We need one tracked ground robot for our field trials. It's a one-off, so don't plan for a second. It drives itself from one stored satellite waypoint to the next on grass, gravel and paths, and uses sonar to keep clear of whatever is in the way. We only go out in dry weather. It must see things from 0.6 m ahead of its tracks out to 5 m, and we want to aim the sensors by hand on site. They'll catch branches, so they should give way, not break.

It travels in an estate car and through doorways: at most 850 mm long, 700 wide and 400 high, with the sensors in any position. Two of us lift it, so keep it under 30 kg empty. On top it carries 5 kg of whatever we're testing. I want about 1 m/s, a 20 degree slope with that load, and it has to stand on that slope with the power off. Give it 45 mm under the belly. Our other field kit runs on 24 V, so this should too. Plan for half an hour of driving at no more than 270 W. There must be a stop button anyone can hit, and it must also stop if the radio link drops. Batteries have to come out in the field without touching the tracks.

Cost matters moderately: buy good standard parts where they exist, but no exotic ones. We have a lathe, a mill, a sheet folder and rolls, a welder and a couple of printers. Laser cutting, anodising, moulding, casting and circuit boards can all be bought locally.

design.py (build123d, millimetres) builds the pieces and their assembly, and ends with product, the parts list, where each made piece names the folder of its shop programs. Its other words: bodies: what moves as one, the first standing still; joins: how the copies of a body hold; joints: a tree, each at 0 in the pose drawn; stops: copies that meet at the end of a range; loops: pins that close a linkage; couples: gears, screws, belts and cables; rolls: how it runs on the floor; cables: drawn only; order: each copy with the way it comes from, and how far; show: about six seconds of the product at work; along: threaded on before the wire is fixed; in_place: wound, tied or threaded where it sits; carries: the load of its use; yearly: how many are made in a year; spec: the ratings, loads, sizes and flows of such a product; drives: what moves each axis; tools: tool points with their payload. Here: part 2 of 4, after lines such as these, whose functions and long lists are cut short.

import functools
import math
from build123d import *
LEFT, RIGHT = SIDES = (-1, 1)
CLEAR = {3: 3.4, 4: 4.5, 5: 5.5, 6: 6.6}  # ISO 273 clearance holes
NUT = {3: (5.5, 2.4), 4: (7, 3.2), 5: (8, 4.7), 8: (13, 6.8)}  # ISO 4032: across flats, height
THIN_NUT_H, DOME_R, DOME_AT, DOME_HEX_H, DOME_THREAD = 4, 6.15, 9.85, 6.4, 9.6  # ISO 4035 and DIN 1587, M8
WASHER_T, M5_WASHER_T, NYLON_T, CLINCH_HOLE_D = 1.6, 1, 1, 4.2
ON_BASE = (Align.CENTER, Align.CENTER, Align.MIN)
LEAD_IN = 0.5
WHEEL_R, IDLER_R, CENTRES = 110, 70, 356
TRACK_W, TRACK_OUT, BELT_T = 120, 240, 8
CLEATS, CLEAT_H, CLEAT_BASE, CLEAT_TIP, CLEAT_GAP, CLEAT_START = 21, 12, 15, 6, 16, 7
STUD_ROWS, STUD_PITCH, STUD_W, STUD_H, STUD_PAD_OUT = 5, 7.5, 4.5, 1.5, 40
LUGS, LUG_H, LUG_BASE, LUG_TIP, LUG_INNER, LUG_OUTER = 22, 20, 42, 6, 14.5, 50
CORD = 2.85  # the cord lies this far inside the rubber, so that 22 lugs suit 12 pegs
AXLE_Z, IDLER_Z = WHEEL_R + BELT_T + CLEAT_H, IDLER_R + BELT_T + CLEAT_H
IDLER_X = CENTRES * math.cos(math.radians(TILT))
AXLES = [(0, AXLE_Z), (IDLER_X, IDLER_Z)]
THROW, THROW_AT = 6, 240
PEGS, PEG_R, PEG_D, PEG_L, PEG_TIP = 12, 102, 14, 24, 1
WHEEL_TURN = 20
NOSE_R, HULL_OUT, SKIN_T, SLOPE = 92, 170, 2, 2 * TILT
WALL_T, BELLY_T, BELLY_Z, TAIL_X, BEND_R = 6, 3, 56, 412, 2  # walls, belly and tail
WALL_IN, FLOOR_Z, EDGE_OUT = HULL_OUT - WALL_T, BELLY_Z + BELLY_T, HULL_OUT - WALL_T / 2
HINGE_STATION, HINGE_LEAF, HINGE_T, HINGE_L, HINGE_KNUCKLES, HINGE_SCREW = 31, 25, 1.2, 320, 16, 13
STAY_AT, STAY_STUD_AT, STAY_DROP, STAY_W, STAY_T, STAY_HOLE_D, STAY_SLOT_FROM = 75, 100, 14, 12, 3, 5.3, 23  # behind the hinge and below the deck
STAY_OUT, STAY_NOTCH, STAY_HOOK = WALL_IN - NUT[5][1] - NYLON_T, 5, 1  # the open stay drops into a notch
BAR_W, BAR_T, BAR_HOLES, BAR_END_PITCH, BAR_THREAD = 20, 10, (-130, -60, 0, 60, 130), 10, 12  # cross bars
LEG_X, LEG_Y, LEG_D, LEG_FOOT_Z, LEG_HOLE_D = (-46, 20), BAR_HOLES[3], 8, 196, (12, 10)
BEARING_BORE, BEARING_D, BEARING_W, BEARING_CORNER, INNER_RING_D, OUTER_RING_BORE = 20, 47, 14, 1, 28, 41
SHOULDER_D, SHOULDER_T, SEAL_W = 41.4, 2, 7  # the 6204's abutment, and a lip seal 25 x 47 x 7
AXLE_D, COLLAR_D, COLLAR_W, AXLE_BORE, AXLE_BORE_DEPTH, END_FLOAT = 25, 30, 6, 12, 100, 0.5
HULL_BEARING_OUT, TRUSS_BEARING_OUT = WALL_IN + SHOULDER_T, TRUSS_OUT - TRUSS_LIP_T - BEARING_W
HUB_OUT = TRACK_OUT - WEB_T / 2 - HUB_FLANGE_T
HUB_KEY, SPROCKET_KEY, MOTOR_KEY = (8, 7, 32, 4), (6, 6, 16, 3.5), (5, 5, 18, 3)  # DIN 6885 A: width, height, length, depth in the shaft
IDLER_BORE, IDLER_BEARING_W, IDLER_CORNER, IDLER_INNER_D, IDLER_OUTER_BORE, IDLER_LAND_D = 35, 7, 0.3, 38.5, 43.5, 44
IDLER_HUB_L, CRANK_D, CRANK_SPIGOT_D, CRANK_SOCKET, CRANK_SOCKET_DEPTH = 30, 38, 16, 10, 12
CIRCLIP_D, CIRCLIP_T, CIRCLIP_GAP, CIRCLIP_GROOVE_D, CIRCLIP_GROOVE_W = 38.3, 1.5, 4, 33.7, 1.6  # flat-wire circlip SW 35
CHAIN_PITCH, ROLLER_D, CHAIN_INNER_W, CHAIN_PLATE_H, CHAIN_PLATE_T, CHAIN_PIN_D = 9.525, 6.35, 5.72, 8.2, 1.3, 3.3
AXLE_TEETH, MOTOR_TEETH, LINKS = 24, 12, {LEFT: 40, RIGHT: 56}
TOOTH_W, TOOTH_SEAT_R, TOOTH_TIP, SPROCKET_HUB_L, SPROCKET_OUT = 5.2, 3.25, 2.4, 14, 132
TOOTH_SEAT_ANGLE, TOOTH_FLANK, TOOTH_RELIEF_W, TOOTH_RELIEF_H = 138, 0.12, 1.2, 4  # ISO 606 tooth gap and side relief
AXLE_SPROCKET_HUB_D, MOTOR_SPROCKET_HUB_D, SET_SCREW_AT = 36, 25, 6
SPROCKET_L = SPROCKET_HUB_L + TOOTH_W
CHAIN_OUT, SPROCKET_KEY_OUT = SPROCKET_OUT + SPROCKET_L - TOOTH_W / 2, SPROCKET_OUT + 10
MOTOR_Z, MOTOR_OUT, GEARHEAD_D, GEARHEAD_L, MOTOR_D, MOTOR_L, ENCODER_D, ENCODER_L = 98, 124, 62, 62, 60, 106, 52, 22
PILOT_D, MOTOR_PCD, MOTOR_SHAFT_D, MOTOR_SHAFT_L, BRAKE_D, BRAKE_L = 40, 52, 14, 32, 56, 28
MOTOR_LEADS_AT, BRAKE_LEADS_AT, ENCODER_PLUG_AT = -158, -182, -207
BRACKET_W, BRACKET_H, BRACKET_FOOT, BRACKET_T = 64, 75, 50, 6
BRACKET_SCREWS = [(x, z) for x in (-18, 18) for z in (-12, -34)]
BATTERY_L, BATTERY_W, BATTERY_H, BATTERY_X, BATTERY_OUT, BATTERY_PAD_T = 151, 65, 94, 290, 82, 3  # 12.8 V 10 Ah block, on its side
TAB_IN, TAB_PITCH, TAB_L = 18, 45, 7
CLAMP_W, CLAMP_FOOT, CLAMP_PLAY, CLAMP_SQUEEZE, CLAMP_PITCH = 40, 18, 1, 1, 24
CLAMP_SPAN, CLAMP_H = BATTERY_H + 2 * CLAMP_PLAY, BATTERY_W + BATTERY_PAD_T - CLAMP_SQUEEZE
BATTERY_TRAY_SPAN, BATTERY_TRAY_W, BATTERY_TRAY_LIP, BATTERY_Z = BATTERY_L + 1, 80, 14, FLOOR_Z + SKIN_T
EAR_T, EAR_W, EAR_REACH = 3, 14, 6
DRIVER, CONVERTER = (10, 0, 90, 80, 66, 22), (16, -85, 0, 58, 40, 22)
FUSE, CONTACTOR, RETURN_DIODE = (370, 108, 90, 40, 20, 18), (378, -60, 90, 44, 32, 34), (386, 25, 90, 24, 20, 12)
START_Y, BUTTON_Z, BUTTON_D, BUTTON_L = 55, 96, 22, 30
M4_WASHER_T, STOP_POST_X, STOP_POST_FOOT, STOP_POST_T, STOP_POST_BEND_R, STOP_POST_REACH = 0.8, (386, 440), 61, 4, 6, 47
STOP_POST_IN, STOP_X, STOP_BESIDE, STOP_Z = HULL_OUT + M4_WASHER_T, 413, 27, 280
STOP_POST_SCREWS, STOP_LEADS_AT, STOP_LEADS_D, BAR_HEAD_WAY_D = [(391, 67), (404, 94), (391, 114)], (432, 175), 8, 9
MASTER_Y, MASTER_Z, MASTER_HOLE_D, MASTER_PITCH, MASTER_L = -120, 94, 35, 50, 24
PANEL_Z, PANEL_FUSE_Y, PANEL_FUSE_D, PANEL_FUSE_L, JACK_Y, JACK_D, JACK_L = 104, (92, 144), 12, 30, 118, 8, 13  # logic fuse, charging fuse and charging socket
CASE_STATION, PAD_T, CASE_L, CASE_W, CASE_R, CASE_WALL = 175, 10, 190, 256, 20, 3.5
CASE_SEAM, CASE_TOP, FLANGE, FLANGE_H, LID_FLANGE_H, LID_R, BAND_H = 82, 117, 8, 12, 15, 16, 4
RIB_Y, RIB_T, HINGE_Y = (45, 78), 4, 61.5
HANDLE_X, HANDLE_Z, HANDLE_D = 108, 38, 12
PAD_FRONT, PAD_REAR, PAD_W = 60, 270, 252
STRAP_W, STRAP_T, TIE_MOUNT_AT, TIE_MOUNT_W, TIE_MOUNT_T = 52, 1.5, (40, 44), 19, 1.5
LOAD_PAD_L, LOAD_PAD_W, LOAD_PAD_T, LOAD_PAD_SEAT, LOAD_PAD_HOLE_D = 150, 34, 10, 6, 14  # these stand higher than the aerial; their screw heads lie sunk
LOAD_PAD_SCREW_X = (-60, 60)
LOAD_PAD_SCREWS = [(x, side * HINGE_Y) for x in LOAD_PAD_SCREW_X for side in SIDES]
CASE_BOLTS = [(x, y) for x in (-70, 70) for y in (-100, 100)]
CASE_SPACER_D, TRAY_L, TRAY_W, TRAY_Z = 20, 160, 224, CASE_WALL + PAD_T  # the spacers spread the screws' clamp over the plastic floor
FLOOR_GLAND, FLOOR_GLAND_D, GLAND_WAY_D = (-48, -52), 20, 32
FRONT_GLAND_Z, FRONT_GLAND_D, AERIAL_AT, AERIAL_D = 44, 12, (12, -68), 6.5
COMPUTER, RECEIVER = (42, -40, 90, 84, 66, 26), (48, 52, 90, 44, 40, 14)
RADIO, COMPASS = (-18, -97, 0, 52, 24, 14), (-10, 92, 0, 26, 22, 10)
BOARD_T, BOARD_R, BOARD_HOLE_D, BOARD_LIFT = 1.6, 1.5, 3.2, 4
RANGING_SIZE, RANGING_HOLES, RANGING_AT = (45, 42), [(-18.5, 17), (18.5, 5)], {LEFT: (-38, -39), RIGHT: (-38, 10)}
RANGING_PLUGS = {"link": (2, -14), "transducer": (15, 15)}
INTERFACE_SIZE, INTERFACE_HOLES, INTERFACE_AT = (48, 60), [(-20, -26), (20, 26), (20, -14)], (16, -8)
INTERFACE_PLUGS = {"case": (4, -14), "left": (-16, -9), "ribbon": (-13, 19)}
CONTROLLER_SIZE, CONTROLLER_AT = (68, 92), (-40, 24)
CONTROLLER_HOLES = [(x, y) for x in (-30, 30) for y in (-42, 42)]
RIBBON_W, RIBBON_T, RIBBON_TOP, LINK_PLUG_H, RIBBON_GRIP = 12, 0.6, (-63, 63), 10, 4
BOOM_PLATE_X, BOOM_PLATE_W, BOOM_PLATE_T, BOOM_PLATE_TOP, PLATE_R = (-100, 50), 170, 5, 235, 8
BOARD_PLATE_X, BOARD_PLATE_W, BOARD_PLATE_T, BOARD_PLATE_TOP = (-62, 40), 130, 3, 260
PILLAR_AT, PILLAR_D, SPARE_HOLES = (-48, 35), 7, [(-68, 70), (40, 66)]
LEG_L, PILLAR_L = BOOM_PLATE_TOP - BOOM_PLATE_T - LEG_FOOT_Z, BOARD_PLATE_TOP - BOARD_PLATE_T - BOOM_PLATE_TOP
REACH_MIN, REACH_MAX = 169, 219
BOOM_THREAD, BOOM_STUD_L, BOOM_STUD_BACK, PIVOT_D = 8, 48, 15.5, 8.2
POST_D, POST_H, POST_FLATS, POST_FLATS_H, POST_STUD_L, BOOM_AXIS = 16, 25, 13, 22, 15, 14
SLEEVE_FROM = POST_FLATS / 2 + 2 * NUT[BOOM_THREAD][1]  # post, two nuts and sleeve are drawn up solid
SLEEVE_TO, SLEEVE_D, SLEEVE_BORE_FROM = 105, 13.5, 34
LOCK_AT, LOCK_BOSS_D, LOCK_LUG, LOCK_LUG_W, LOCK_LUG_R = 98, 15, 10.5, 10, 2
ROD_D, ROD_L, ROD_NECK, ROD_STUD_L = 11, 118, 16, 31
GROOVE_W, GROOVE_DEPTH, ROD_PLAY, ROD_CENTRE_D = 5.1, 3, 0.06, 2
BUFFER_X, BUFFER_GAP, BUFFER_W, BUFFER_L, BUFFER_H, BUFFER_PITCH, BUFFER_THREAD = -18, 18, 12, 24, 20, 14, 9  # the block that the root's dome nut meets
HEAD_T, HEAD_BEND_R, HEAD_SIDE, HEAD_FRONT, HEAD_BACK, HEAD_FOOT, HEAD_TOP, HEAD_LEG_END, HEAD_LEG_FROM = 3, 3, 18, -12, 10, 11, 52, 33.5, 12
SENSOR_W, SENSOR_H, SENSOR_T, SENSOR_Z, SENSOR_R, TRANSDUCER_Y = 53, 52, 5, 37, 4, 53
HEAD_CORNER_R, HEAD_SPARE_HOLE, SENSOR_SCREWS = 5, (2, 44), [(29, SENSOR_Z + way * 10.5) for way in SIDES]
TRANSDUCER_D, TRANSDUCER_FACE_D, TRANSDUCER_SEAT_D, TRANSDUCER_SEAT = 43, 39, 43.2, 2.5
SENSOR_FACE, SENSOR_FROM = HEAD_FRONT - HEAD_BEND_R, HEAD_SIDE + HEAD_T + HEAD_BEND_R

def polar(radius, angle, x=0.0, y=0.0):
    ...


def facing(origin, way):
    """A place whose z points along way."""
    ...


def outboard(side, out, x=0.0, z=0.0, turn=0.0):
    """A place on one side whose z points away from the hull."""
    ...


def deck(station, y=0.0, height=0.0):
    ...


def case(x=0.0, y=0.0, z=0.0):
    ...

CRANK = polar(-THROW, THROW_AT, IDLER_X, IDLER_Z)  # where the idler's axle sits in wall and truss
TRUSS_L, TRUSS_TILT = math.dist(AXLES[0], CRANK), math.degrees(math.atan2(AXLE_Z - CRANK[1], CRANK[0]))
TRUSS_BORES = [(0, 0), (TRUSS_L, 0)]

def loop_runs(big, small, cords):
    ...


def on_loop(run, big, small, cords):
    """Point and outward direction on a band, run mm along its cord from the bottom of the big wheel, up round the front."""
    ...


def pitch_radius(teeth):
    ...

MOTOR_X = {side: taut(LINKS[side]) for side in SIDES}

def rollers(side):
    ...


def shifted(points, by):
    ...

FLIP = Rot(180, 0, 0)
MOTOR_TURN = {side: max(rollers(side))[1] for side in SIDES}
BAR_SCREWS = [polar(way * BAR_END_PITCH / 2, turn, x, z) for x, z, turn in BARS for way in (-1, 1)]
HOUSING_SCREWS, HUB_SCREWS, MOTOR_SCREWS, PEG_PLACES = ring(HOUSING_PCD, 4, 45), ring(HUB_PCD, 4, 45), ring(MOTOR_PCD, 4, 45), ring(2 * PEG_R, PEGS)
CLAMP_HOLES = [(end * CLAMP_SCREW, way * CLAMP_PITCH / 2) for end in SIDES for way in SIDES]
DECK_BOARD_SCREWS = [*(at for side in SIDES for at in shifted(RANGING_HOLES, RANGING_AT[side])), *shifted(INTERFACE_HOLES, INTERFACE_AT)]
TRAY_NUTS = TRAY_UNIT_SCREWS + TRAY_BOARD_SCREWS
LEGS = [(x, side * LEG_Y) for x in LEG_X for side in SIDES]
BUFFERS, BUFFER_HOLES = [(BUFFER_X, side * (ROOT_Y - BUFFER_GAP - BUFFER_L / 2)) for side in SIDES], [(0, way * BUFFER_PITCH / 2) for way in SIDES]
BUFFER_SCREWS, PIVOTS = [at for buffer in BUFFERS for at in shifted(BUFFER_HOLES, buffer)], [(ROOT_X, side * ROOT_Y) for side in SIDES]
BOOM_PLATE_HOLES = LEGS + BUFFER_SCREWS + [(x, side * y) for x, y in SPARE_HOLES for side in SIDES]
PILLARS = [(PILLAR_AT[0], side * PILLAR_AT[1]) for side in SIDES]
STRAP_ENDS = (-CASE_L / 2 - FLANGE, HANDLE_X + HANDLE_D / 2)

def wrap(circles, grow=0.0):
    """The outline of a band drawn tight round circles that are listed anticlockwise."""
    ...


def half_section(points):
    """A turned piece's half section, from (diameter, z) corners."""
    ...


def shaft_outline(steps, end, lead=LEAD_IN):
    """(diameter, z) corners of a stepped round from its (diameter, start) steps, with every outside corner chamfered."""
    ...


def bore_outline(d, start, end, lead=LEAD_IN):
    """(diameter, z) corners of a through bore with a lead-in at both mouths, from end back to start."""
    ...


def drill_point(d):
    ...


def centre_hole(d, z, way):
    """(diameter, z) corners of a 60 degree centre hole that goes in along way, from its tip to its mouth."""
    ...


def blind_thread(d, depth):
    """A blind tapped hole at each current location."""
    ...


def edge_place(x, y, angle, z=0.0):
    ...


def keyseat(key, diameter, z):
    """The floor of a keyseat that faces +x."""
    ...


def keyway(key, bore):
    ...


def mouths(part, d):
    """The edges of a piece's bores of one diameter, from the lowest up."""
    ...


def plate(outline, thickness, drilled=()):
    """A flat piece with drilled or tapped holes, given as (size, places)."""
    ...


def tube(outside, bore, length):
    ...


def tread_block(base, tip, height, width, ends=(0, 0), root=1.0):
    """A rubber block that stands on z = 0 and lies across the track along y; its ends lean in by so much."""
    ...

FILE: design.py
def make_track():
    """An endless moulded belt: split cleats, centre blocks and studded pads outside, two rows of drive lugs inside."""
    wheels = (0, AXLE_Z, WHEEL_R), (IDLER_X, IDLER_Z, IDLER_R)
    cords = (WHEEL_R + CORD, IDLER_R + CORD)
    length = sum(loop_runs(*wheels, cords))

    def spot(run, across, lift):
        point, normal = on_loop(run, *wheels, cords)
        return Location(Plane(origin=(*polar(lift, normal, *point), across), x_dir=(*polar(1, normal + 90), 0), z_dir=(*polar(1, normal), 0)))

    cleats = [CLEAT_START + k * length / CLEATS for k in range(CLEATS)]
    pads = [run + length / CLEATS / 2 for run in cleats]
    grid = [(k - (STUD_ROWS - 1) / 2) * STUD_PITCH for k in range(STUD_ROWS)]
    first_lug = math.radians(-90 - WHEEL_TURN - 180 / PEGS) * cords[0]
    cleat_w = (TRACK_W - CLEAT_GAP) / 2 - 0.5
    cleat, tie = tread_block(CLEAT_BASE, CLEAT_TIP, CLEAT_H, cleat_w, (2, 2)), tread_block(12, 9, 6, 4)
    block, stud = tread_block(10, 5, 8, 26, (2, 2)), tread_block(STUD_W, STUD_W, STUD_H, STUD_W)
    lug_w = LUG_OUTER - LUG_INNER
    lug = FLIP * Pos(0, LUG_INNER + lug_w / 2) * tread_block(LUG_BASE, LUG_TIP, LUG_H, lug_w, (1, lug_w - 10), 0.5)
    with BuildPart() as track:
        with BuildSketch():
            add(wrap(wheels, BELT_T))
            add(wrap(wheels), mode=Mode.SUBTRACT)
        extrude(amount=TRACK_W / 2, both=True)
        add([*(spot(run, way * (CLEAT_GAP + cleat_w) / 2, BELT_T) * cleat for run in cleats for way in SIDES),
             *(spot(run, way * CLEAT_GAP / 4, BELT_T) * tie for run in cleats for way in SIDES),
             *(spot(run + way * 9, 0, BELT_T) * block for run in pads for way in SIDES),
             *(spot(run + along, way * STUD_PAD_OUT + across, BELT_T) * stud for run in pads for way in SIDES for along in grid for across in grid),
             *(spot(first_lug + k * length / LUGS, 0, 0) * Rot(0, 0, turn) * lug for k in range(LUGS) for turn in (0, 180))], clean=False)
    return track.part


# ---------------------------------------------------------------- drives

def tip_radius(teeth):
    return round(pitch_radius(teeth) * math.cos(math.pi / teeth) + TOOTH_TIP, 1)


def sprocket_outline(teeth):
    """ISO 606 gaps: a roller's seat, and two flanks that run on from it; a gap lies on +x."""
    pitch, tip, step = pitch_radius(teeth), tip_radius(teeth), 360 / teeth
    flank, seat_end = TOOTH_FLANK * ROLLER_D * (teeth + 2), 180 - (TOOTH_SEAT_ANGLE - 90 / teeth) / 2
    x, y = polar(TOOTH_SEAT_R + flank, seat_end, pitch)  # the flank's centre
    shoulder = math.degrees(math.atan2(y, x) - math.acos((tip ** 2 + x ** 2 + y ** 2 - flank ** 2) / (2 * tip * math.hypot(x, y))))
    with BuildSketch() as outline:
        with BuildLine():
            for angle in (k * step for k in range(teeth)):
                before, after = (polar(TOOTH_SEAT_R, angle + way * seat_end, *polar(pitch, angle)) for way in SIDES)
                RadiusArc(polar(tip, angle - shoulder), before, -flank)
                ThreePointArc(before, polar(pitch - TOOTH_SEAT_R, angle), after)
                RadiusArc(after, polar(tip, angle + shoulder), -flank)
                RadiusArc(polar(tip, angle + shoulder), polar(tip, angle + step - shoulder), -tip)
        make_face()
    return outline.sketch


def tooth_relief(teeth, face, way, past=0.0):
    """(diameter, z) corners of the taper that leads the chain's plates onto the teeth, from one face to so far past the tips."""
    tip = tip_radius(teeth)
    return [(2 * (tip - TOOTH_RELIEF_H), face), (2 * (tip + past), face + way * TOOTH_RELIEF_W * (1 + past / TOOTH_RELIEF_H))]


def sprocket(teeth, hub_d, bore, key):
    with BuildPart() as piece:
        extrude(Pos(0, 0, SPROCKET_HUB_L) * sprocket_outline(teeth), TOOTH_W, dir=(0, 0, 1))
        for face, way in ((SPROCKET_HUB_L, 1), (SPROCKET_L, -1)):
            start, end = tooth_relief(teeth, face, way, LEAD_IN)
            revolve(half_section([start, end, (end[0], face)]), Axis.Z, mode=Mode.SUBTRACT)
        revolve(half_section([(0, 0), (hub_d - 2 * LEAD_IN, 0), (hub_d, LEAD_IN), (hub_d, SPROCKET_HUB_L), (0, SPROCKET_HUB_L)]), Axis.Z)
        revolve(half_section([(0, SPROCKET_L), *bore_outline(bore, 0, SPROCKET_L), (0, 0)]), Axis.Z, mode=Mode.SUBTRACT)
        extrude(keyway(key, bore), SPROCKET_L, mode=Mode.SUBTRACT)
        with Locations(edge_place(0, hub_d / 2, 90, SET_SCREW_AT)):
            Hole(2.5, hub_d / 2)
    return piece.part


def make_axle_sprocket():
    return sprocket(AXLE_TEETH, AXLE_SPROCKET_HUB_D, BEARING_BORE, SPROCKET_KEY)


def make_motor_sprocket():
    return sprocket(MOTOR_TEETH, MOTOR_SPROCKET_HUB_D, MOTOR_SHAFT_D, MOTOR_KEY)


def make_chain(side):
    pins = [point for point, _ in rollers(side)]
    links = [Pos((a[0] + b[0]) / 2, (a[1] + b[1]) / 2) * Rot(0, 0, math.degrees(math.atan2(b[1] - a[1], b[0] - a[0]))) for a, b in zip(pins, pins[1:] + pins[:1])]
    with BuildPart() as chain:
        with BuildSketch():
            with Locations(*pins):
                Circle(ROLLER_D / 2)
        extrude(amount=CHAIN_INNER_W / 2)
        for layer in (0, 1):
            with BuildSketch(Plane.XY.offset(CHAIN_INNER_W / 2 + layer * CHAIN_PLATE_T)):
                with Locations(*links[layer::2]):
                    SlotCenterToCenter(CHAIN_PITCH, CHAIN_PLATE_H - 0.4 * layer)
            extrude(amount=CHAIN_PLATE_T)
        with BuildSketch():
            with Locations(*pins):
                Circle(CHAIN_PIN_D / 2)
        extrude(amount=CHAIN_INNER_W / 2 + 2 * CHAIN_PLATE_T + 1)
        mirror(about=Plane.XY)
    return chain.part


def make_motor_bracket():
    """The origin lies on the motor's axis, in the face that the gearhead bears on; y is up."""
    base = FLOOR_Z - MOTOR_Z
    with BuildPart() as bracket:
        with Locations((0, base, BRACKET_T)):
            Box(BRACKET_W, BRACKET_H, BRACKET_T, align=(Align.CENTER, Align.MIN, Align.MAX))
            Box(BRACKET_W, BRACKET_T, BRACKET_FOOT, align=(Align.CENTER, Align.MIN, Align.MAX))
        Hole(PILOT_D / 2)
        chamfer(mouths(bracket, PILOT_D)[0], LEAD_IN)
        with Locations(*MOTOR_SCREWS):
            Hole(CLEAR[5] / 2)
        with Locations(*(facing((x, base, z), (0, -1, 0)) for x, z in BRACKET_SCREWS)):
            Hole(3, BRACKET_T)
    return bracket.part


def make_gearmotor():
    """Gearhead, motor, spring-applied brake and encoder cap, with the lead blocks and the encoder's socket on top."""
    back = -GEARHEAD_L - MOTOR_L
    steps = [(ENCODER_D, back - BRAKE_L - ENCODER_L), (BRAKE_D, back - BRAKE_L), (MOTOR_D, back), (MOTOR_D - 3, -GEARHEAD_L - 2), (GEARHEAD_D, -GEARHEAD_L), (PILOT_D - 0.05, 0)]
    with BuildPart() as motor:
        revolve(half_section([(0, steps[0][1]), *shaft_outline(steps, 4), (MOTOR_SHAFT_D + 0.05, 4), (MOTOR_SHAFT_D + 0.05, -20), (0, -20)]), Axis.Z)
        with Locations((0, MOTOR_D / 2, MOTOR_LEADS_AT)):
            Box(20, 8, 12)
        with Locations((0, BRAKE_D / 2, BRAKE_LEADS_AT), (0, ENCODER_D / 2, ENCODER_PLUG_AT)):
            Box(14, 8, 8)
        with Locations(*MOTOR_SCREWS):
            Hole(2.5, 10)
    return motor.part


def make_gearmotor_shaft():
    with BuildPart() as shaft:
        revolve(half_section([(0, -19.9), *shaft_outline([(MOTOR_SHAFT_D - 0.01, -19.9)], MOTOR_SHAFT_L), (0, MOTOR_SHAFT_L)]), Axis.Z)
        extrude(keyseat(MOTOR_KEY, MOTOR_SHAFT_D, SPROCKET_KEY_OUT - MOTOR_OUT), MOTOR_KEY[1])
    return shaft.part


def make_key(key):
    with BuildPart() as piece:
        extrude(keyseat(key, 2 * key[3], 0), key[1])
    return piece.part


def raceway(d, width):
    """(diameter, z) corners of the groove in an inner ring, which the balls run in."""
    return [(d - depth * width / 7, width / 2 + along * width / 14) for depth, along in ((0, -3), (1, -2), (1, 2), (0, 3))]


def inner_ring_of(bore, d, width, corner):
    with BuildPart() as piece:
        revolve(half_section([(d, 0), *raceway(d, width), (d, width), *bore_outline(bore, 0, width, corner)]), Axis.Z)
    return piece.part


def seal_outline(outside, inner_d, width):
    """Both rubber seals, with the balls and cage between them."""
    d, face = inner_d + 0.1, 0.4
    return [(outside, face), (d, face), *raceway(d, width), (d, width - face), (outside, width - face)]


def make_inner_ring():
    return inner_ring_of(BEARING_BORE, INNER_RING_D, BEARING_W, BEARING_CORNER)


def make_outer_ring():
    with BuildPart() as piece:
        revolve(half_section([*shaft_outline([(BEARING_D, 0)], BEARING_W, BEARING_CORNER), (OUTER_RING_BORE, BEARING_W), (OUTER_RING_BORE, 0)]), Axis.Z)
    return piece.part


def make_bearing_seals():
    with BuildPart() as seals:
        revolve(half_section(seal_outline(OUTER_RING_BORE, INNER_RING_D, BEARING_W)), Axis.Z)
    return seals.part


def make_idler_inner_ring():
    return inner_ring_of(IDLER_BORE, IDLER_INNER_D, IDLER_BEARING_W, IDLER_CORNER)


def make_idler_outer_ring():
    """With its seals and balls."""
    with BuildPart() as piece:
        revolve(half_section([*shaft_outline([(BEARING_D, 0)], IDLER_BEARING_W, IDLER_CORNER), (IDLER_OUTER_BORE, IDLER_BEARING_W),
                              *seal_outline(IDLER_OUTER_BORE, IDLER_INNER_D, IDLER_BEARING_W)[::-1], (IDLER_OUTER_BORE, 0)]), Axis.Z)
    return piece.part


def make_circlip():
    with BuildPart() as piece:
        add(tube(CIRCLIP_D, CIRCLIP_GROOVE_D, CIRCLIP_T))
        Box(CIRCLIP_D, CIRCLIP_GAP, CIRCLIP_T, align=(Align.MIN, Align.CENTER, Align.MIN), mode=Mode.SUBTRACT)
    return piece.part


def make_lip_seal():
    with BuildPart() as seal:
        revolve(half_section([(BEARING_D, 0), (BEARING_D, SEAL_W), (AXLE_D + 1, SEAL_W), (AXLE_D, 2), (AXLE_D + 1, 0.5), (AXLE_D + 5, 0.5),
                              (AXLE_D + 5, SEAL_W - 2), (BEARING_D - 4, SEAL_W - 2), (BEARING_D - 4, 0)]), Axis.Z)
    return seal.part


# ---------------------------------------------------------------- supply and switchgear

def make_battery():
    """On its side, with the two 6.3 mm tabs toward +x, near its +y end."""
    with BuildPart() as battery:
        Box(BATTERY_H, BATTERY_L, BATTERY_W)
        fillet(battery.edges().filter_by(Axis.X), 3)
        with Locations(*((BATTERY_H / 2, BATTERY_L / 2 - TAB_IN, way * TAB_PITCH / 2) for way in SIDES)):
            Box(TAB_L, 6.3, 0.8, align=(Align.MIN, Align.CENTER, Align.CENTER))
    return battery.part


def battery_pad_outline():
    with BuildSketch() as outline:
        RectangleRounded(BATTERY_TRAY_W, BATTERY_TRAY_SPAN - 2 * BEND_R, 5)
    return outline.sketch


def make_battery_pad():
    return plate(battery_pad_outline(), BATTERY_PAD_T)


def make_battery_tray():
    """Two lips stand at the battery's ends; two ears lie under the clamp's feet."""
    inner, outer = BATTERY_TRAY_SPAN / 2, BATTERY_TRAY_SPAN / 2 + SKIN_T
    with BuildPart() as tray:
        with BuildSketch(Plane.YZ) as section:
            Polygon((0, 0), (outer, 0), (outer, BATTERY_TRAY_LIP), (inner, BATTERY_TRAY_LIP), (inner, SKIN_T), (0, SKIN_T), align=None)
            for corner, radius in (((inner, SKIN_T), BEND_R), ((outer, 0), BEND_R + SKIN_T)):
                fillet(section.vertices().sort_by_distance((*corner, 0))[0], radius)
            mirror(about=Plane.YZ)
        extrude(amount=BATTERY_TRAY_W / 2, both=True)
        Box(CLAMP_SPAN + 2 * (SKIN_T + CLAMP_FOOT), CLAMP_W, SKIN_T, align=ON_BASE)
        with Locations(*CLAMP_HOLES):
            Hole(CLEAR[3] / 2)
    return tray.part


def make_battery_clamp():
    """A hat section in side view; it presses the battery into its pad."""
    inner, outer = CLAMP_SPAN / 2, CLAMP_SPAN / 2 + SKIN_T
    with BuildPart() as clamp:
        with BuildSketch() as section:
            with BuildLine():
                Polyline((0, CLAMP_H), (inner, CLAMP_H), (inner, 0), (outer + CLAMP_FOOT, 0), (outer + CLAMP_FOOT, SKIN_T), (outer, SKIN_T),
                         (outer, CLAMP_H + SKIN_T), (0, CLAMP_H + SKIN_T), close=True)
            make_face()
            for corner, radius in (((inner, CLAMP_H), BEND_R), ((outer, SKIN_T), BEND_R), ((inner, 0), BEND_R + SKIN_T), ((outer, CLAMP_H + SKIN_T), BEND_R + SKIN_T)):
                fillet(section.vertices().sort_by_distance((*corner, 0))[0], radius)
            mirror(about=Plane.YZ)
        extrude(amount=CLAMP_W / 2, both=True)
        with Locations(*(edge_place(x, SKIN_T, 90, z) for x, z in CLAMP_HOLES)):
            Hole(CLEAR[3] / 2, 2 * SKIN_T)
    return clamp.part


def boxed_unit(unit, blocks=(), studs=(), fins=0, ear_hole=CLEAR[3]):
    """A bought unit in a box with two ears; its sockets (x, y, length, width, height) and studs (x, y) stand on top."""
    length, width, height = unit[3:]
    with BuildPart() as box:
        with BuildSketch():
            RectangleRounded(length, width, 2)
        extrude(amount=height)
        with BuildSketch():
            RectangleRounded(length + 4 * EAR_REACH, EAR_W, 4)
        extrude(amount=EAR_T)
        with Locations(*((way * (length / 2 + EAR_REACH), 0) for way in SIDES)):
            Hole(ear_hole / 2)
        if fins:
            with Locations((0, 0, height)):
                with GridLocations(0, width / 2 / fins, 1, fins):
                    Box(length - 8, width / 4 / fins, height / 2)
        for x, y, *size in blocks:
            with Locations((x, y, height)):
                Box(*size, align=ON_BASE)
        for x, y in studs:
            with Locations((x, y, height)):
                Cylinder(4.5, 4, align=ON_BASE)
                Cylinder(2.5, 8, align=ON_BASE)
    return box.part


def make_motor_driver():
    return boxed_unit(DRIVER, [(0, -26, 60, 11, 8), (0, 27, 22, 8, 8)], fins=6, ear_hole=3)


def make_converter():
    return boxed_unit(CONVERTER, [(0, -15, 22, 8, 8), (0, 15, 22, 8, 8)], fins=4, ear_hole=3)


def make_fuse_holder():
    return boxed_unit(FUSE, [(0, 0, 14, 12, 5)], [(-14, 0), (14, 0)])


def make_contactor():
    """The block holds the terminals of its coil and of its auxiliary contact."""
    return boxed_unit(CONTACTOR, [(0, -11, 32, 7, 8)], [(-13, 5), (13, 5)])


def make_return_diode():
    return boxed_unit(RETURN_DIODE, studs=[(-7, 0), (7, 0)])


def make_master_switch():
    """z points out of the panel."""
    with BuildPart() as switch:
        with BuildSketch():
            add(wrap([(-MASTER_PITCH / 2, 0, 7), (0, -0.01, 21), (MASTER_PITCH / 2, 0, 7), (0, 0.01, 21)]))
        extrude(amount=4)
        Cylinder(15, 10, align=ON_BASE)
        Box(7, 30, 20, align=ON_BASE)
        with Locations((0, 0, -MASTER_L)):
            Cylinder(MASTER_HOLE_D / 2 - 0.5, MASTER_L, align=ON_BASE)
            with Locations((0, -9, -8), (0, 9, -8)):
                Cylinder(3, 8, align=ON_BASE)
        with Locations(*((way * MASTER_PITCH / 2, 0) for way in SIDES)):
            Hole(CLEAR[4] / 2)
    return switch.part


def push_button(head):
    """From its head's (diameter, z) corners; two tabs stand behind."""
    with BuildPart() as button:
        revolve(half_section([(0, -BUTTON_L), (20, -BUTTON_L), (20, -12), (BUTTON_D, -12), (BUTTON_D, 0), (29, 0), (29, 4), *head]), Axis.Z)
        with Locations((-5, 0, -BUTTON_L - 6), (5, 0, -BUTTON_L - 6)):
            Box(0.8, 4.8, 6, align=ON_BASE)
    return button.part


def make_stop_button():
    return push_button([(20, 6), (20, 12), (38, 13), (38, 18), (30, 22), (0, 23)])


def make_start_button():
    """It lies sunk in its bezel."""
    return push_button([(27, 9), (23, 9), (23, 7), (0, 7)])


def make_stop_post():
    """x and z are the robot's; y = 0 is the face toward the hull. Two holes clear the heads of the hatch bar's screws."""
    under = STOP_Z - STOP_POST_T
    with BuildPart() as post:
        with BuildSketch(Plane.YZ.offset(STOP_POST_X[0])) as section:
            Polygon((0, STOP_POST_FOOT), (STOP_POST_T, STOP_POST_FOOT), (STOP_POST_T, under), (STOP_POST_REACH, under), (STOP_POST_REACH, STOP_Z), (0, STOP_Z), align=None)
            fillet(section.vertices().sort_by_distance((STOP_POST_T, under, 0))[0], STOP_POST_BEND_R)
            fillet(section.vertices().sort_by_distance((0, STOP_Z, 0))[0], STOP_POST_BEND_R + STOP_POST_T)
        extrude(amount=STOP_POST_X[1] - STOP_POST_X[0], dir=(1, 0, 0))
        fillet(post.edges().filter_by(Axis.Z).group_by(Axis.Y)[-1], 8)
        for d, places in ((CLEAR[4], STOP_POST_SCREWS), (BAR_HEAD_WAY_D, BAR_SCREWS[-2:]), (STOP_LEADS_D, [STOP_LEADS_AT])):
            with Locations(*(edge_place(x, 0, -90, z) for x, z in places)):
                Hole(d / 2)
        with Locations((STOP_X, STOP_BESIDE, STOP_Z)):
            Hole((BUTTON_D + 0.5) / 2)
    return post.part


def make_panel_fuse():
    """The cap unscrews from outside; two tabs stand behind."""
    body = 6 - PANEL_FUSE_L
    with BuildPart() as holder:
        revolve(half_section([(0, body), (10.5, body), (10.5, -10), (PANEL_FUSE_D, -10), (PANEL_FUSE_D, 0), (15.5, 0), (15.5, 2), (13, 2), (12, 9), (0, 9)]), Axis.Z)
        with Locations((-3.5, 0, -PANEL_FUSE_L), (3.5, 0, -PANEL_FUSE_L)):
            Box(0.8, 4.8, 6, align=ON_BASE)
    return holder.part


def make_charging_socket():
    with BuildPart() as socket:
        revolve(half_section([(0, -JACK_L), (6.5, -JACK_L), (6.5, -8), (JACK_D, -8), (JACK_D, 0), (10, 0), (10, 2), (5.6, 2), (5.6, -9), (2, -9), (2, 0), (0, 0)]), Axis.Z)
    return socket.part


# ---------------------------------------------------------------- case

def case_plan(grow=0.0):
    with BuildSketch() as plan:
        RectangleRounded(CASE_L + 2 * grow, CASE_W + 2 * grow, CASE_R + grow)
    return plan.sketch


def case_shell(start, end, grow, radius):
    """A block from height start to end whose edge at end is round."""
    with BuildPart() as shell:
        extrude(Pos(0, 0, start) * case_plan(grow), end - start)
        fillet(shell.edges().group_by(Axis.Z)[-1 if end > start else 0], radius)
    return shell.part


def make_case_base():
    """Its hinges face forward (-x), its latches and handle back."""
    ribs = [way * y for y in RIB_Y for way in SIDES]
    under = CASE_SEAM - FLANGE_H
    with BuildPart() as base:
        add(case_shell(CASE_SEAM, 0, 0, 10))
        extrude(Pos(0, 0, under) * case_plan(FLANGE), FLANGE_H)
        for y in ribs:
            with BuildSketch(Plane.XZ.offset(-y)):
                Polygon((-CASE_L / 2 - 4, 4), (-CASE_L / 2 + 4, 0), (CASE_L / 2 - 4, 0), (CASE_L / 2 + 4, 4), (CASE_L / 2 + 19, under - 20), (CASE_L / 2 + 19, CASE_SEAM),
                        (-CASE_L / 2 - 13, CASE_SEAM), (-CASE_L / 2 - 13, under), (-CASE_L / 2 - FLANGE, under - 20), align=None)
            extrude(amount=RIB_T / 2, both=True)
        with Locations(*((-CASE_L / 2 - FLANGE - 1, way * HINGE_Y + k * 9.5, CASE_SEAM - 4.5) for way in SIDES for k in SIDES)):
            Cylinder(4.4, 8, rotation=(90, 0, 0))
        with Locations(*((CASE_L / 2 + FLANGE, way * (CASE_W / 2 - 20), CASE_SEAM - 16) for way in SIDES)):  # padlock eyes
            Box(30, 22, 16, align=ON_BASE)
        add(case_shell(CASE_SEAM + 1, CASE_WALL, -CASE_WALL, 10 - CASE_WALL), mode=Mode.SUBTRACT)
        with Locations(*((CASE_L / 2 + FLANGE + 8, way * (CASE_W / 2 - 20), CASE_SEAM) for way in SIDES)):
            Hole(4, 20)
        with Locations(*CASE_BOLTS):
            Hole(CLEAR[5] / 2, 2 * CASE_WALL)
        with Locations(FLOOR_GLAND):
            Hole(FLOOR_GLAND_D / 2 + 0.25, 2 * CASE_WALL)
        with Locations(edge_place(-CASE_L / 2, HINGE_Y, 180, FRONT_GLAND_Z)):
            Hole(FRONT_GLAND_D / 2 + 0.25, 2 * CASE_WALL)
        with Locations(edge_place(TIE_MOUNT_AT[0], -CASE_W / 2, -90, TIE_MOUNT_AT[1])):
            Hole(CLEAR[3] / 2, 2 * CASE_WALL)
    return base.part


def make_case_lid():
    half = CASE_L / 2
    with BuildPart() as lid:
        add(case_shell(CASE_SEAM, CASE_TOP, 0, LID_R))
        add(case_shell(CASE_SEAM, CASE_SEAM + LID_FLANGE_H, FLANGE - 2, 2))
        for way in SIDES:  # two raised bands, each between two ribs
            for y, width, grow in ((HINGE_Y, RIB_Y[1] - RIB_Y[0], 2), *((y, RIB_T, FLANGE + 3) for y in RIB_Y)):
                with BuildSketch(Plane.XZ.offset(-way * y)) as band:
                    with Locations((0, CASE_SEAM)):
                        Rectangle(2 * (half + grow), CASE_TOP + BAND_H - CASE_SEAM, align=(Align.CENTER, Align.MIN))
                    fillet(band.vertices().group_by(Axis.Y)[-1], LID_R + grow + 1)
                extrude(amount=width / 2, both=True)
        with Locations(*((-half - FLANGE + 1, way * HINGE_Y, CASE_SEAM + 5) for way in SIDES)):
            Cylinder(4.8, 26, rotation=(90, 0, 0))
        add(case_shell(CASE_SEAM - 1, CASE_TOP - CASE_WALL, -CASE_WALL, LID_R - CASE_WALL), mode=Mode.SUBTRACT)
        with Locations(AERIAL_AT):
            Hole(AERIAL_D / 2 + 0.1)
        with Locations(*LOAD_PAD_SCREWS):
            Hole(CLEAR[4] / 2)
    return lid.part


def make_case_latch():
    """It hooks over the lid's flange and under the base's."""
    back, top, under = CASE_L / 2 + FLANGE, CASE_SEAM + LID_FLANGE_H, CASE_SEAM - FLANGE_H
    with BuildPart() as latch:
        with BuildSketch(Plane.XZ):
            Polygon((back - 5, top + 3), (back - 5, top), (back, top), (back, under), (back - 2, under), (back - 2, under - 3), (back + 2, under - 4),
                    (back + 4, under - 18), (back + 8, under - 18), (back + 8, top - 2), (back + 3, top + 3), align=None)
        extrude(amount=(RIB_Y[1] - RIB_Y[0] - RIB_T) / 2 - 0.5, both=True)
    return latch.part


def make_case_handle():
    """Folded down between the inner ribs."""
    half = RIB_Y[0] - RIB_T / 2
    with BuildPart() as handle:
        with Locations((HANDLE_X, 0, HANDLE_Z)):
            Cylinder(HANDLE_D / 2, 2 * half - 2, rotation=(90, 0, 0))
            with Locations(*((0, way * (half - 4), 0) for way in SIDES)):
                Box(HANDLE_D - 2, 8, CASE_SEAM - FLANGE_H - HANDLE_Z - 2, align=ON_BASE)
    return handle.part


def make_case_strap():
    """In side view: one loop over the lid and through two slots of the hatch."""
    front, rear, under, shoulder = *STRAP_ENDS, -PAD_T - SKIN_T + 0.2, CASE_L / 2 - LID_R
    circles = [(front + 0.2, under, 0.2), (rear - 0.2, under, 0.2), (HANDLE_X, HANDLE_Z, HANDLE_D / 2), (CASE_L / 2 + FLANGE - 4, CASE_SEAM + LID_FLANGE_H - 2, 2),
               (shoulder, CASE_TOP - LID_R, LID_R), (-shoulder, CASE_TOP - LID_R, LID_R), (front + 4, CASE_SEAM + LID_FLANGE_H - 2, 2), (front + 1, CASE_SEAM - 0.5, 1)]
    with BuildPart() as strap:
        with BuildSketch():
            add(wrap(circles, STRAP_T))
            add(wrap(circles), mode=Mode.SUBTRACT)
        extrude(amount=STRAP_W / 2, both=True)
    return strap.part


def make_tie_mount():
    with BuildPart() as mount:
        with BuildSketch():
            RectangleRounded(TIE_MOUNT_W, TIE_MOUNT_W, 2.5)
        extrude(amount=TIE_MOUNT_T)
        Box(11, 11, 5, align=ON_BASE)
        with Locations((0, 0, TIE_MOUNT_T)):
            Box(11, 4, 2, align=ON_BASE, mode=Mode.SUBTRACT)
        with Locations((0, 0, 5)):
            CounterBoreHole(CLEAR[3] / 2, 3.5, 5 - TIE_MOUNT_T)
    return mount.part


def case_pad_outline():
    with BuildSketch() as outline:
        with Locations(((PAD_FRONT + PAD_REAR) / 2 - CASE_STATION, 0)):
            RectangleRounded(PAD_REAR - PAD_FRONT, PAD_W, CASE_R)
        with Locations((STRAP_ENDS[0] + 1, 0)):
            Rectangle(30, STRAP_W + 4, align=(Align.MAX, Align.CENTER), mode=Mode.SUBTRACT)
        with Locations(*CASE_BOLTS):
            Circle(CASE_SPACER_D / 2 + 0.25, mode=Mode.SUBTRACT)
        with Locations(FLOOR_GLAND):
            Circle(GLAND_WAY_D / 2, mode=Mode.SUBTRACT)
    return outline.sketch


def make_case_pad():
    return plate(case_pad_outline(), PAD_T)


def load_pad_outline():
    """It lies on one of the lid's raised bands; the left one's hole clears the aerial."""
    with BuildSketch() as outline:
        RectangleRounded(LOAD_PAD_L, LOAD_PAD_W, 5)
        with Locations((AERIAL_AT[0], AERIAL_AT[1] + HINGE_Y)):
            Circle(LOAD_PAD_HOLE_D / 2, mode=Mode.SUBTRACT)
    return outline.sketch


def make_load_pad():
    with BuildPart() as pad:
        add(plate(load_pad_outline(), LOAD_PAD_T))
        with Locations(*((x, 0, LOAD_PAD_T) for x in LOAD_PAD_SCREW_X)):
            CounterBoreHole(CLEAR[4] / 2, 4.5, LOAD_PAD_T - LOAD_PAD_SEAT)
    return pad.part


def make_case_spacer():
    return tube(CASE_SPACER_D, CLEAR[5], PAD_T)


def tray_outline():
    with BuildSketch() as outline:
        RectangleRounded(TRAY_L, TRAY_W, 10)
        with Locations(*CASE_BOLTS):
            Circle(CLEAR[5] / 2, mode=Mode.SUBTRACT)
        with Locations(FLOOR_GLAND):
            Circle(GLAND_WAY_D / 2, mode=Mode.SUBTRACT)
    return outline.sketch


def make_tray():
    return plate(tray_outline(), SKIN_T, [(CLINCH_HOLE_D, TRAY_NUTS)])


def make_computer():
    return boxed_unit(COMPUTER, [(x, 26, 16, 9, 7) for x in (-26, 0, 26)], fins=6)


def make_receiver():
    return boxed_unit(RECEIVER, [(0, -4, 25, 25, 5), (0, 15, 12, 6, 6)])


def make_radio():
    return boxed_unit(RADIO, [(14, 0, 12, 6, 6)], [(-16, 0)])


def make_compass():
    return boxed_unit(COMPASS, [(0, 0, 12, 6, 6)])


def make_gland(d, bore):
    """Its thread points to -z."""
    with BuildPart() as gland:
        with BuildSketch():
            RegularPolygon(d / 2 + 2, 6, major_radius=False)
        extrude(amount=4)
        revolve(half_section([(0, -9), (d, -9), (d, 6), (d + 4, 6), (d + 4, d / 2 + 9), (d - 2, d / 2 + 14), (0, d / 2 + 14)]), Axis.Z)
        Hole(bore / 2)
    return gland.part


def make_ring_nut(d, height):
    with BuildPart() as nut:
        with BuildSketch():
            RegularPolygon(d / 2 + 2.5, 6, major_radius=False)
            Circle(d / 2, mode=Mode.SUBTRACT)
        extrude(amount=height)
    return nut.part


def make_aerial():
    """A button aerial on a bulkhead thread."""
    with BuildPart() as aerial:
        revolve(half_section([(0, -13), (AERIAL_D, -13), (AERIAL_D, 0), (10, 0), (10, 4), (7, 7), (0, 8)]), Axis.Z)
    return aerial.part


# ---------------------------------------------------------------- boards

def board(size, holes):
    with BuildPart() as piece:
        with BuildSketch():
            RectangleRounded(*size, BOARD_R)
            with Locations(*holes):
                Circle(BOARD_HOLE_D / 2, mode=Mode.SUBTRACT)
        extrude(amount=BOARD_T)
    return piece.part


def make_ranging_board():
    return board(RANGING_SIZE, RANGING_HOLES)


def make_interface_board():
    return board(INTERFACE_SIZE, INTERFACE_HOLES)


def make_controller_board():
    return board(CONTROLLER_SIZE, CONTROLLER_HOLES)


def make_board_spacer():
    return tube(6, BOARD_HOLE_D, BOARD_LIFT)


def make_sonar_plug():
    """A keyed four-way header with its crimp housing on."""
    with BuildPart() as plug:
        Box(6, 14, 20, align=ON_BASE)
        with Locations((3, 0, 0)):
            Box(3, 12, 12, align=ON_BASE)
    return plug.part


def make_link_plug():
    """A shrouded four-way header with its crimp housing on."""
    with BuildPart() as plug:
        Box(6, 14, LINK_PLUG_H, align=ON_BASE)
        with Locations((0, 0, LINK_PLUG_H - RIBBON_GRIP)):
            Box(RIBBON_T, RIBBON_W, RIBBON_GRIP, align=ON_BASE, mode=Mode.SUBTRACT)
    return plug.part


LINK_PLUGS = [shifted([RANGING_PLUGS["link"]], RANGING_AT[side])[0] for side in SIDES] + shifted([INTERFACE_PLUGS["left"], INTERFACE_PLUGS["ribbon"]], INTERFACE_AT)
RIBBON_FROM, RIBBON_TO = LINK_PLUGS[1::2]


def make_ribbon():
    """A flat jumper that stands in a loop from the right ranging board to the interface board."""
    (x0, y0), (x1, y1), (top_x, top_z) = RIBBON_FROM, RIBBON_TO, RIBBON_TOP
    with BuildLine() as path:
        Spline((x0, 0), (x0 - 19, top_z * 0.42), (top_x - 9, top_z - 8), (top_x + 6, top_z + 4), ((top_x + x1) / 2 + 8, top_z * 0.58), (x1, 0), tangents=((0, 1), (0, -1)))
    line = path.edges()[0]
    bow = [((line @ t).X, y0 + (y1 - y0) * t * t * (3 - 2 * t), (line @ t).Y, line % t) for t in (k / 30 for k in range(31))]
    stubs = [[(*end, -depth, line % t) for depth in range(1, RIBBON_GRIP + 1)] for t, end in ((0, RIBBON_FROM), (1, RIBBON_TO))]
    with BuildPart() as ribbon:
        for *origin, way in (*stubs[0][::-1], *bow, *stubs[1]):
            with BuildSketch(Plane(origin=origin, x_dir=(0, 1, 0), z_dir=(way.X, 0, way.Y))):
                Rectangle(RIBBON_W, RIBBON_T)
        loft()
    return ribbon.part


# ---------------------------------------------------------------- sensor deck and booms

def boom_plate_outline():
    with BuildSketch() as outline:
        with Locations((sum(BOOM_PLATE_X) / 2, 0)):
            RectangleRounded(BOOM_PLATE_X[1] - BOOM_PLATE_X[0], BOOM_PLATE_W, PLATE_R)
    return outline.sketch


def make_boom_plate():
    return plate(boom_plate_outline(), BOOM_PLATE_T, [(CLEAR[4], BOOM_PLATE_HOLES), (4, PILLARS), (PIVOT_D, PIVOTS)])


def make_boom_stop():
    with BuildPart() as block:
        Box(BUFFER_W, BUFFER_L, BUFFER_H, align=ON_BASE)
        with Locations(*(facing((*at, 0), (0, 0, -1)) for at in BUFFER_HOLES)):
            blind_thread(4, BUFFER_THREAD)
    return block.part

def board_plate_outline():
    with BuildSketch() as outline:
        with Locations((sum(BOARD_PLATE_X) / 2, 0)):
            RectangleRounded(BOARD_PLATE_X[1] - BOARD_PLATE_X[0], BOARD_PLATE_W, PLATE_R / 2)
        with Locations(*LEGS[2:], *PILLARS):
            Circle(CLEAR[4] / 2, mode=Mode.SUBTRACT)
    return outline.sketch


def make_board_plate():
    return plate(board_plate_outline(), BOARD_PLATE_T, [(3, DECK_BOARD_SCREWS)])


def make_deck_leg():
    return tube(LEG_D, CLEAR[4], LEG_L)


def make_pillar():
    return tube(PILLAR_D, CLEAR[4], PILLAR_L)


POST_OUTSIDE = shaft_outline([(BOOM_THREAD, -POST_STUD_L), (POST_D, 0)], POST_H)


def make_swivel_post():
    """The boom passes through it along x."""
    with BuildPart() as post:
        revolve(half_section([(0, -POST_STUD_L), *POST_OUTSIDE, (0, POST_H)]), Axis.Z)
        with Locations(*((way * (POST_FLATS + POST_D) / 2, 0, 0) for way in SIDES)):
            Box(POST_D, POST_D, POST_FLATS_H, align=ON_BASE, mode=Mode.SUBTRACT)
        with Locations(edge_place(0, 0, 0, BOOM_AXIS)):
            Hole(PIVOT_D / 2)
        with Locations((0, 0, POST_H)):
            Hole(3, POST_H - BOOM_AXIS)
    return post.part


LUG_FROM = 2 * LOCK_AT - SLEEVE_TO
SLEEVE_OUTSIDE = [(SLEEVE_D - 2 * LEAD_IN, SLEEVE_FROM), (SLEEVE_D, SLEEVE_FROM + LEAD_IN), (SLEEVE_D, LUG_FROM)]


def lock_lug_outline():
    return wrap([(0, 0, LOCK_BOSS_D / 2), *((LOCK_LUG - LOCK_LUG_R, way * (LOCK_LUG_W / 2 - LOCK_LUG_R), LOCK_LUG_R) for way in SIDES)])


def make_boom_sleeve():
    """z is the distance from the root post. The lug gives the lock screw a thread of one diameter."""
    inside = [(ROD_D + 2 * LEAD_IN, SLEEVE_TO), (ROD_D, SLEEVE_TO - LEAD_IN), (ROD_D, SLEEVE_BORE_FROM),
              (BOOM_THREAD, SLEEVE_BORE_FROM - drill_point(ROD_D - BOOM_THREAD)), (BOOM_THREAD, SLEEVE_FROM)]
    with BuildPart() as sleeve:
        revolve(half_section([(0, SLEEVE_FROM), *SLEEVE_OUTSIDE, (0, LUG_FROM)]), Axis.Z)
        extrude(Pos(0, 0, LUG_FROM) * lock_lug_outline(), SLEEVE_TO - LUG_FROM, dir=(0, 0, 1))
        revolve(half_section([(0, SLEEVE_TO), *inside, (0, SLEEVE_FROM)]), Axis.Z, mode=Mode.SUBTRACT)
        with Locations(edge_place(LOCK_LUG, 0, 0, LOCK_AT)):
            Hole(2.5, LOCK_LUG)
    return sleeve.part


# z is the distance from the head post, so the rod lies below 0
ROD_OUTSIDE = shaft_outline([(ROD_D - ROD_PLAY, -ROD_NECK - ROD_L), (BOOM_THREAD, -ROD_NECK)], ROD_STUD_L - ROD_NECK)
GROOVE_ENDS = (LOCK_AT - REACH_MAX, LOCK_AT - REACH_MIN)


def rod_groove():
    with BuildSketch(Plane.YZ.offset(ROD_D / 2 - GROOVE_DEPTH)) as floor:
        with Locations((0, sum(GROOVE_ENDS) / 2)):
            SlotCenterToCenter(REACH_MAX - REACH_MIN, GROOVE_W, rotation=90)
    return floor.sketch


def make_boom_rod():
    """The lock screw's tip runs in its groove, which ends the travel both ways."""
    with BuildPart() as rod:
        revolve(half_section([(0, ROD_OUTSIDE[0][1]), *ROD_OUTSIDE, *centre_hole(ROD_CENTRE_D, ROD_OUTSIDE[-1][1], -1)[::-1]]), Axis.Z)
        extrude(rod_groove(), ROD_D, mode=Mode.SUBTRACT)
    return rod.part


def make_right_head_bracket():
    """A foot under the post, a side leg that ends the swing both ways, and a front leg that lies on the sensor plate's face."""
    outer = HEAD_SIDE + HEAD_T
    with BuildPart() as bracket:
        with BuildSketch(Plane.YZ.offset(HEAD_FRONT)) as section:
            Polygon((-HEAD_FOOT, 0), (-HEAD_FOOT, -HEAD_T), (outer, -HEAD_T), (outer, HEAD_TOP), (HEAD_SIDE, HEAD_TOP), (HEAD_SIDE, 0), align=None)
            fillet(section.vertices().sort_by_distance((HEAD_SIDE, 0, 0))[0], HEAD_BEND_R)
            fillet(section.vertices().sort_by_distance((outer, -HEAD_T, 0))[0], HEAD_BEND_R + HEAD_T)
        extrude(amount=HEAD_BACK - HEAD_FRONT, dir=(1, 0, 0))
        fillet(bracket.edges().filter_by(Axis.Y).group_by(Axis.Z)[-1].sort_by(Axis.X)[-1], HEAD_CORNER_R)
        with BuildSketch(Plane.XY.offset(HEAD_LEG_FROM)):
            with BuildLine():
                for radius in (HEAD_BEND_R, HEAD_BEND_R + HEAD_T):
                    CenterArc((HEAD_FRONT, outer + HEAD_BEND_R), radius, 180, 90)
                Line((HEAD_FRONT, HEAD_SIDE), (HEAD_FRONT, outer))
                Polyline((SENSOR_FACE, outer + HEAD_BEND_R), (SENSOR_FACE, HEAD_LEG_END), (SENSOR_FACE - HEAD_T, HEAD_LEG_END), (SENSOR_FACE - HEAD_T, outer + HEAD_BEND_R))
            make_face()
        extrude(amount=HEAD_TOP - HEAD_LEG_FROM, dir=(0, 0, 1))
        Hole(PIVOT_D / 2)
        with Locations(edge_place(HEAD_SPARE_HOLE[0], outer, 90, HEAD_SPARE_HOLE[1])):
            Hole(CLEAR[4] / 2, 2 * HEAD_T)
        with Locations(*(edge_place(SENSOR_FACE, y, 0, z) for y, z in SENSOR_SCREWS)):
            Hole(CLEAR[3] / 2, 2 * HEAD_T)
    return bracket.part


def make_left_head_bracket():
    with BuildPart() as bracket:
        add(mirror(make_right_head_bracket(), about=Plane.XZ, mode=Mode.PRIVATE))
    return bracket.part


SENSOR_HOLES = [(y, z - SENSOR_Z) for y, z in SENSOR_SCREWS]


def sensor_plate_outline():
    """x is the distance outward from the head post."""
    with BuildSketch() as outline:
        with Locations((SENSOR_FROM + SENSOR_W / 2, 0)):
            RectangleRounded(SENSOR_W, SENSOR_H, SENSOR_R)
        with Locations((TRANSDUCER_Y, 0)):
            Circle(TRANSDUCER_FACE_D / 2, mode=Mode.SUBTRACT)
    return outline.sketch


def make_sensor_plate():
    with BuildPart() as piece:
        add(plate(sensor_plate_outline(), SENSOR_T, [(3, SENSOR_HOLES)]))
        with Locations((TRANSDUCER_Y, 0, SENSOR_T)):
            Hole(TRANSDUCER_SEAT_D / 2, TRANSDUCER_SEAT)
    return piece.part


def make_transducer():
    """Its perforated face looks along -z; z = 0 is the flange's seat."""
    with BuildPart() as transducer:
        revolve(half_section([(0, -3.5), (TRANSDUCER_FACE_D - 3, -3.5), (TRANSDUCER_FACE_D - 0.4, -2.5), (TRANSDUCER_FACE_D - 0.4, 0), (TRANSDUCER_D, 0),
                              (TRANSDUCER_D, 2), (36, 2), (34, 5), (0, 5)]), Axis.Z)
        with Locations((0, 0, -3.5)):
            for radius in (5, 10, 15):
                with PolarLocations(radius, radius + 1):
                    Hole(1.2, 0.6)
        with Locations((0, 0, 5)):
            Box(9, 6, 5, align=ON_BASE)
    return transducer.part


# ---------------------------------------------------------------- standard parts

def screw(head, d, length, socket):
    """A screw from its head's (diameter, z) corners; the shank points to -z."""
    tip, top = 0.1 * d + 0.05, head[-1][1]
    with BuildPart() as piece:
        revolve(half_section([(0, -length), (d - 2 * tip, -length), (d, tip - length), *([(d, 0)] if head[0] != (d, 0) else []), *head, (0, top)]), Axis.Z)
        if socket:
            with BuildSketch(Plane.XY.offset(top)):
                RegularPolygon(socket / 2, 6, major_radius=False)
            extrude(amount=-0.55 * (top or d), mode=Mode.SUBTRACT)
    return piece.part


@functools.cache
def make_cap_screw(d, length):
    across = {3: 5.5, 4: 7, 5: 8.5, 6: 10}[d]
    return screw([(across, 0), (across, 0.9 * d), (0.9 * across, d)], d, length, {3: 2.5}.get(d, d - 1))


@functools.cache
def make_button_screw(d, length):
    across, height = {3: 5.7, 4: 7.6, 5: 9.5, 6: 10.5}[d], 0.55 * d
    return screw([(across, 0), (across, 0.15 * height), (0.9 * across, 0.4 * height), (0.7 * across, 0.75 * height), (0.48 * across, height)], d, length, {3: 2, 4: 2.5, 5: 3, 6: 4}[d])


@functools.cache
def make_set_screw(d, length):
    return screw([(d, 0)], d, length, d / 2)


@functools.cache
def make_threaded_rod(d, length):
    return screw([(d, 0)], d, length, 0)


def hexagon(flats, height):
    with BuildPart() as piece:
        with BuildSketch():
            RegularPolygon(flats / 2, 6, major_radius=False)
        extrude(amount=height)
        revolve(half_section([(0, 0), (flats, 0), (1.2 * flats, 0.08 * flats), (1.2 * flats, height - 0.08 * flats), (flats, height), (0, height)]), Axis.Z, mode=Mode.INTERSECT)
    return piece.part


@functools.cache
def make_hex_bolt(d, length):
    with BuildPart() as bolt:
        add([make_threaded_rod(d, length), hexagon(NUT[d][0], {4: 2.8, 8: 5.3}[d])])
    return bolt.part


@functools.cache
def make_nut(d, collar=0.0, thin=False):
    """A hexagon nut; with a collar, a nylon-insert nut."""
    flats, height = NUT[d][0], THIN_NUT_H if thin else NUT[d][1]
    with BuildPart() as nut:
        add(hexagon(flats, height))
        if collar:
            with Locations((0, 0, height)):
                Cone(0.47 * flats, 0.4 * flats, collar, align=ON_BASE)
        Hole(d / 2)
    return nut.part


def make_dome_nut():
    with BuildPart() as nut:
        add(hexagon(NUT[BOOM_THREAD][0], DOME_HEX_H))
        Cylinder(DOME_R, DOME_AT, align=ON_BASE)
        with Locations((0, 0, DOME_AT)):
            Sphere(DOME_R, arc_size1=0, align=ON_BASE)
        Hole(BOOM_THREAD / 2, DOME_THREAD)
    return nut.part


def make_disc_spring(outside, bore, thickness, height):
    """As fitted; its rim lies on z = 0."""
    with BuildPart() as spring:
        revolve(half_section([(outside, 0), (outside, thickness), (bore, height), (bore, height - thickness)]), Axis.Z)
    return spring.part


def make_clinch_nut():
    with BuildPart() as nut:
        revolve(half_section([(3, -0.9), (CLINCH_HOLE_D, -0.9), (CLINCH_HOLE_D, 0), (6.3, 0), (6.3, 1.5), (3, 1.5)]), Axis.Z)
    return nut.part


# ---------------------------------------------------------------- where the copies stand

WHEELS = [(side, *at, turn) for side in SIDES for at, turn in zip(AXLES, (WHEEL_TURN, THROW_AT))]
DRIVE_WHEELS, IDLERS = WHEELS[0::2], WHEELS[1::2]


def on_axles(out, wheels=WHEELS):
    return [outboard(side, out, x, z, turn) for side, x, z, turn in wheels]


def on_housings(out):
    return [outboard(side, out, *AXLES[0]) for side in SIDES]


def on_cranks(out):
    return [outboard(side, out, *CRANK) for side in SIDES]


def on_trusses(out):
    return [outboard(side, out, 0, AXLE_Z, -TRUSS_TILT) for side in SIDES]


def on_motors(out, turning=False):
    return [outboard(side, out, MOTOR_X[side], MOTOR_Z, MOTOR_TURN[side] if turning else 90 + 90 * side) for side in SIDES]


def at_each(places, points, z=0.0):
    return [place * Pos(x, y, z) for place in places for x, y in points]


def on_edges(edge, thickness):
    return [facing((x, side * EDGE_OUT, z), (polar(1, angle)[0], 0, polar(1, angle)[1])) * Pos(0, 0, thickness) for x, z, angle in edge for side in SIDES]


def on_tail(y, z):
    return Location(Plane(origin=(TAIL_X, y, z), x_dir=(0, 1, 0), z_dir=(1, 0, 0)))


def stands(base, unit):
    return base * Pos(*unit[:2]) * Rot(0, 0, unit[2])


FLOOR, TRAY_TOP = Pos(0, 0, FLOOR_Z), case(z=TRAY_Z + SKIN_T)
BEARINGS = on_housings(HULL_BEARING_OUT) + at_each(on_trusses(TRUSS_BEARING_OUT), TRUSS_BORES)
IDLER_BEARINGS = [place * Pos(0, 0, z) for place in on_axles(HUB_OUT, IDLERS) for z in (0, IDLER_HUB_L - IDLER_BEARING_W)]
BATTERIES = [Pos(BATTERY_X, side * BATTERY_OUT, BATTERY_Z + CLAMP_H - BATTERY_W / 2) * Rot(90 + 90 * side, 0, 0) for side in SIDES]
MASTER, JACK, PANEL_FUSES = on_tail(MASTER_Y, MASTER_Z), on_tail(JACK_Y, PANEL_Z), [on_tail(y, PANEL_Z) for y in PANEL_FUSE_Y]
STAY = deck(HINGE_STATION + STAY_AT, LEFT * STAY_OUT, -STAY_DROP) * Rot(-90, 0, 0)  # x points along the stay, z into the hull
STAY_GUIDE = STAY * Pos(STAY_STUD_AT - STAY_AT, 0, 0)
CLIP = Pos(LEG_X[1], 0, LEG_FOOT_Z - BAR_T)
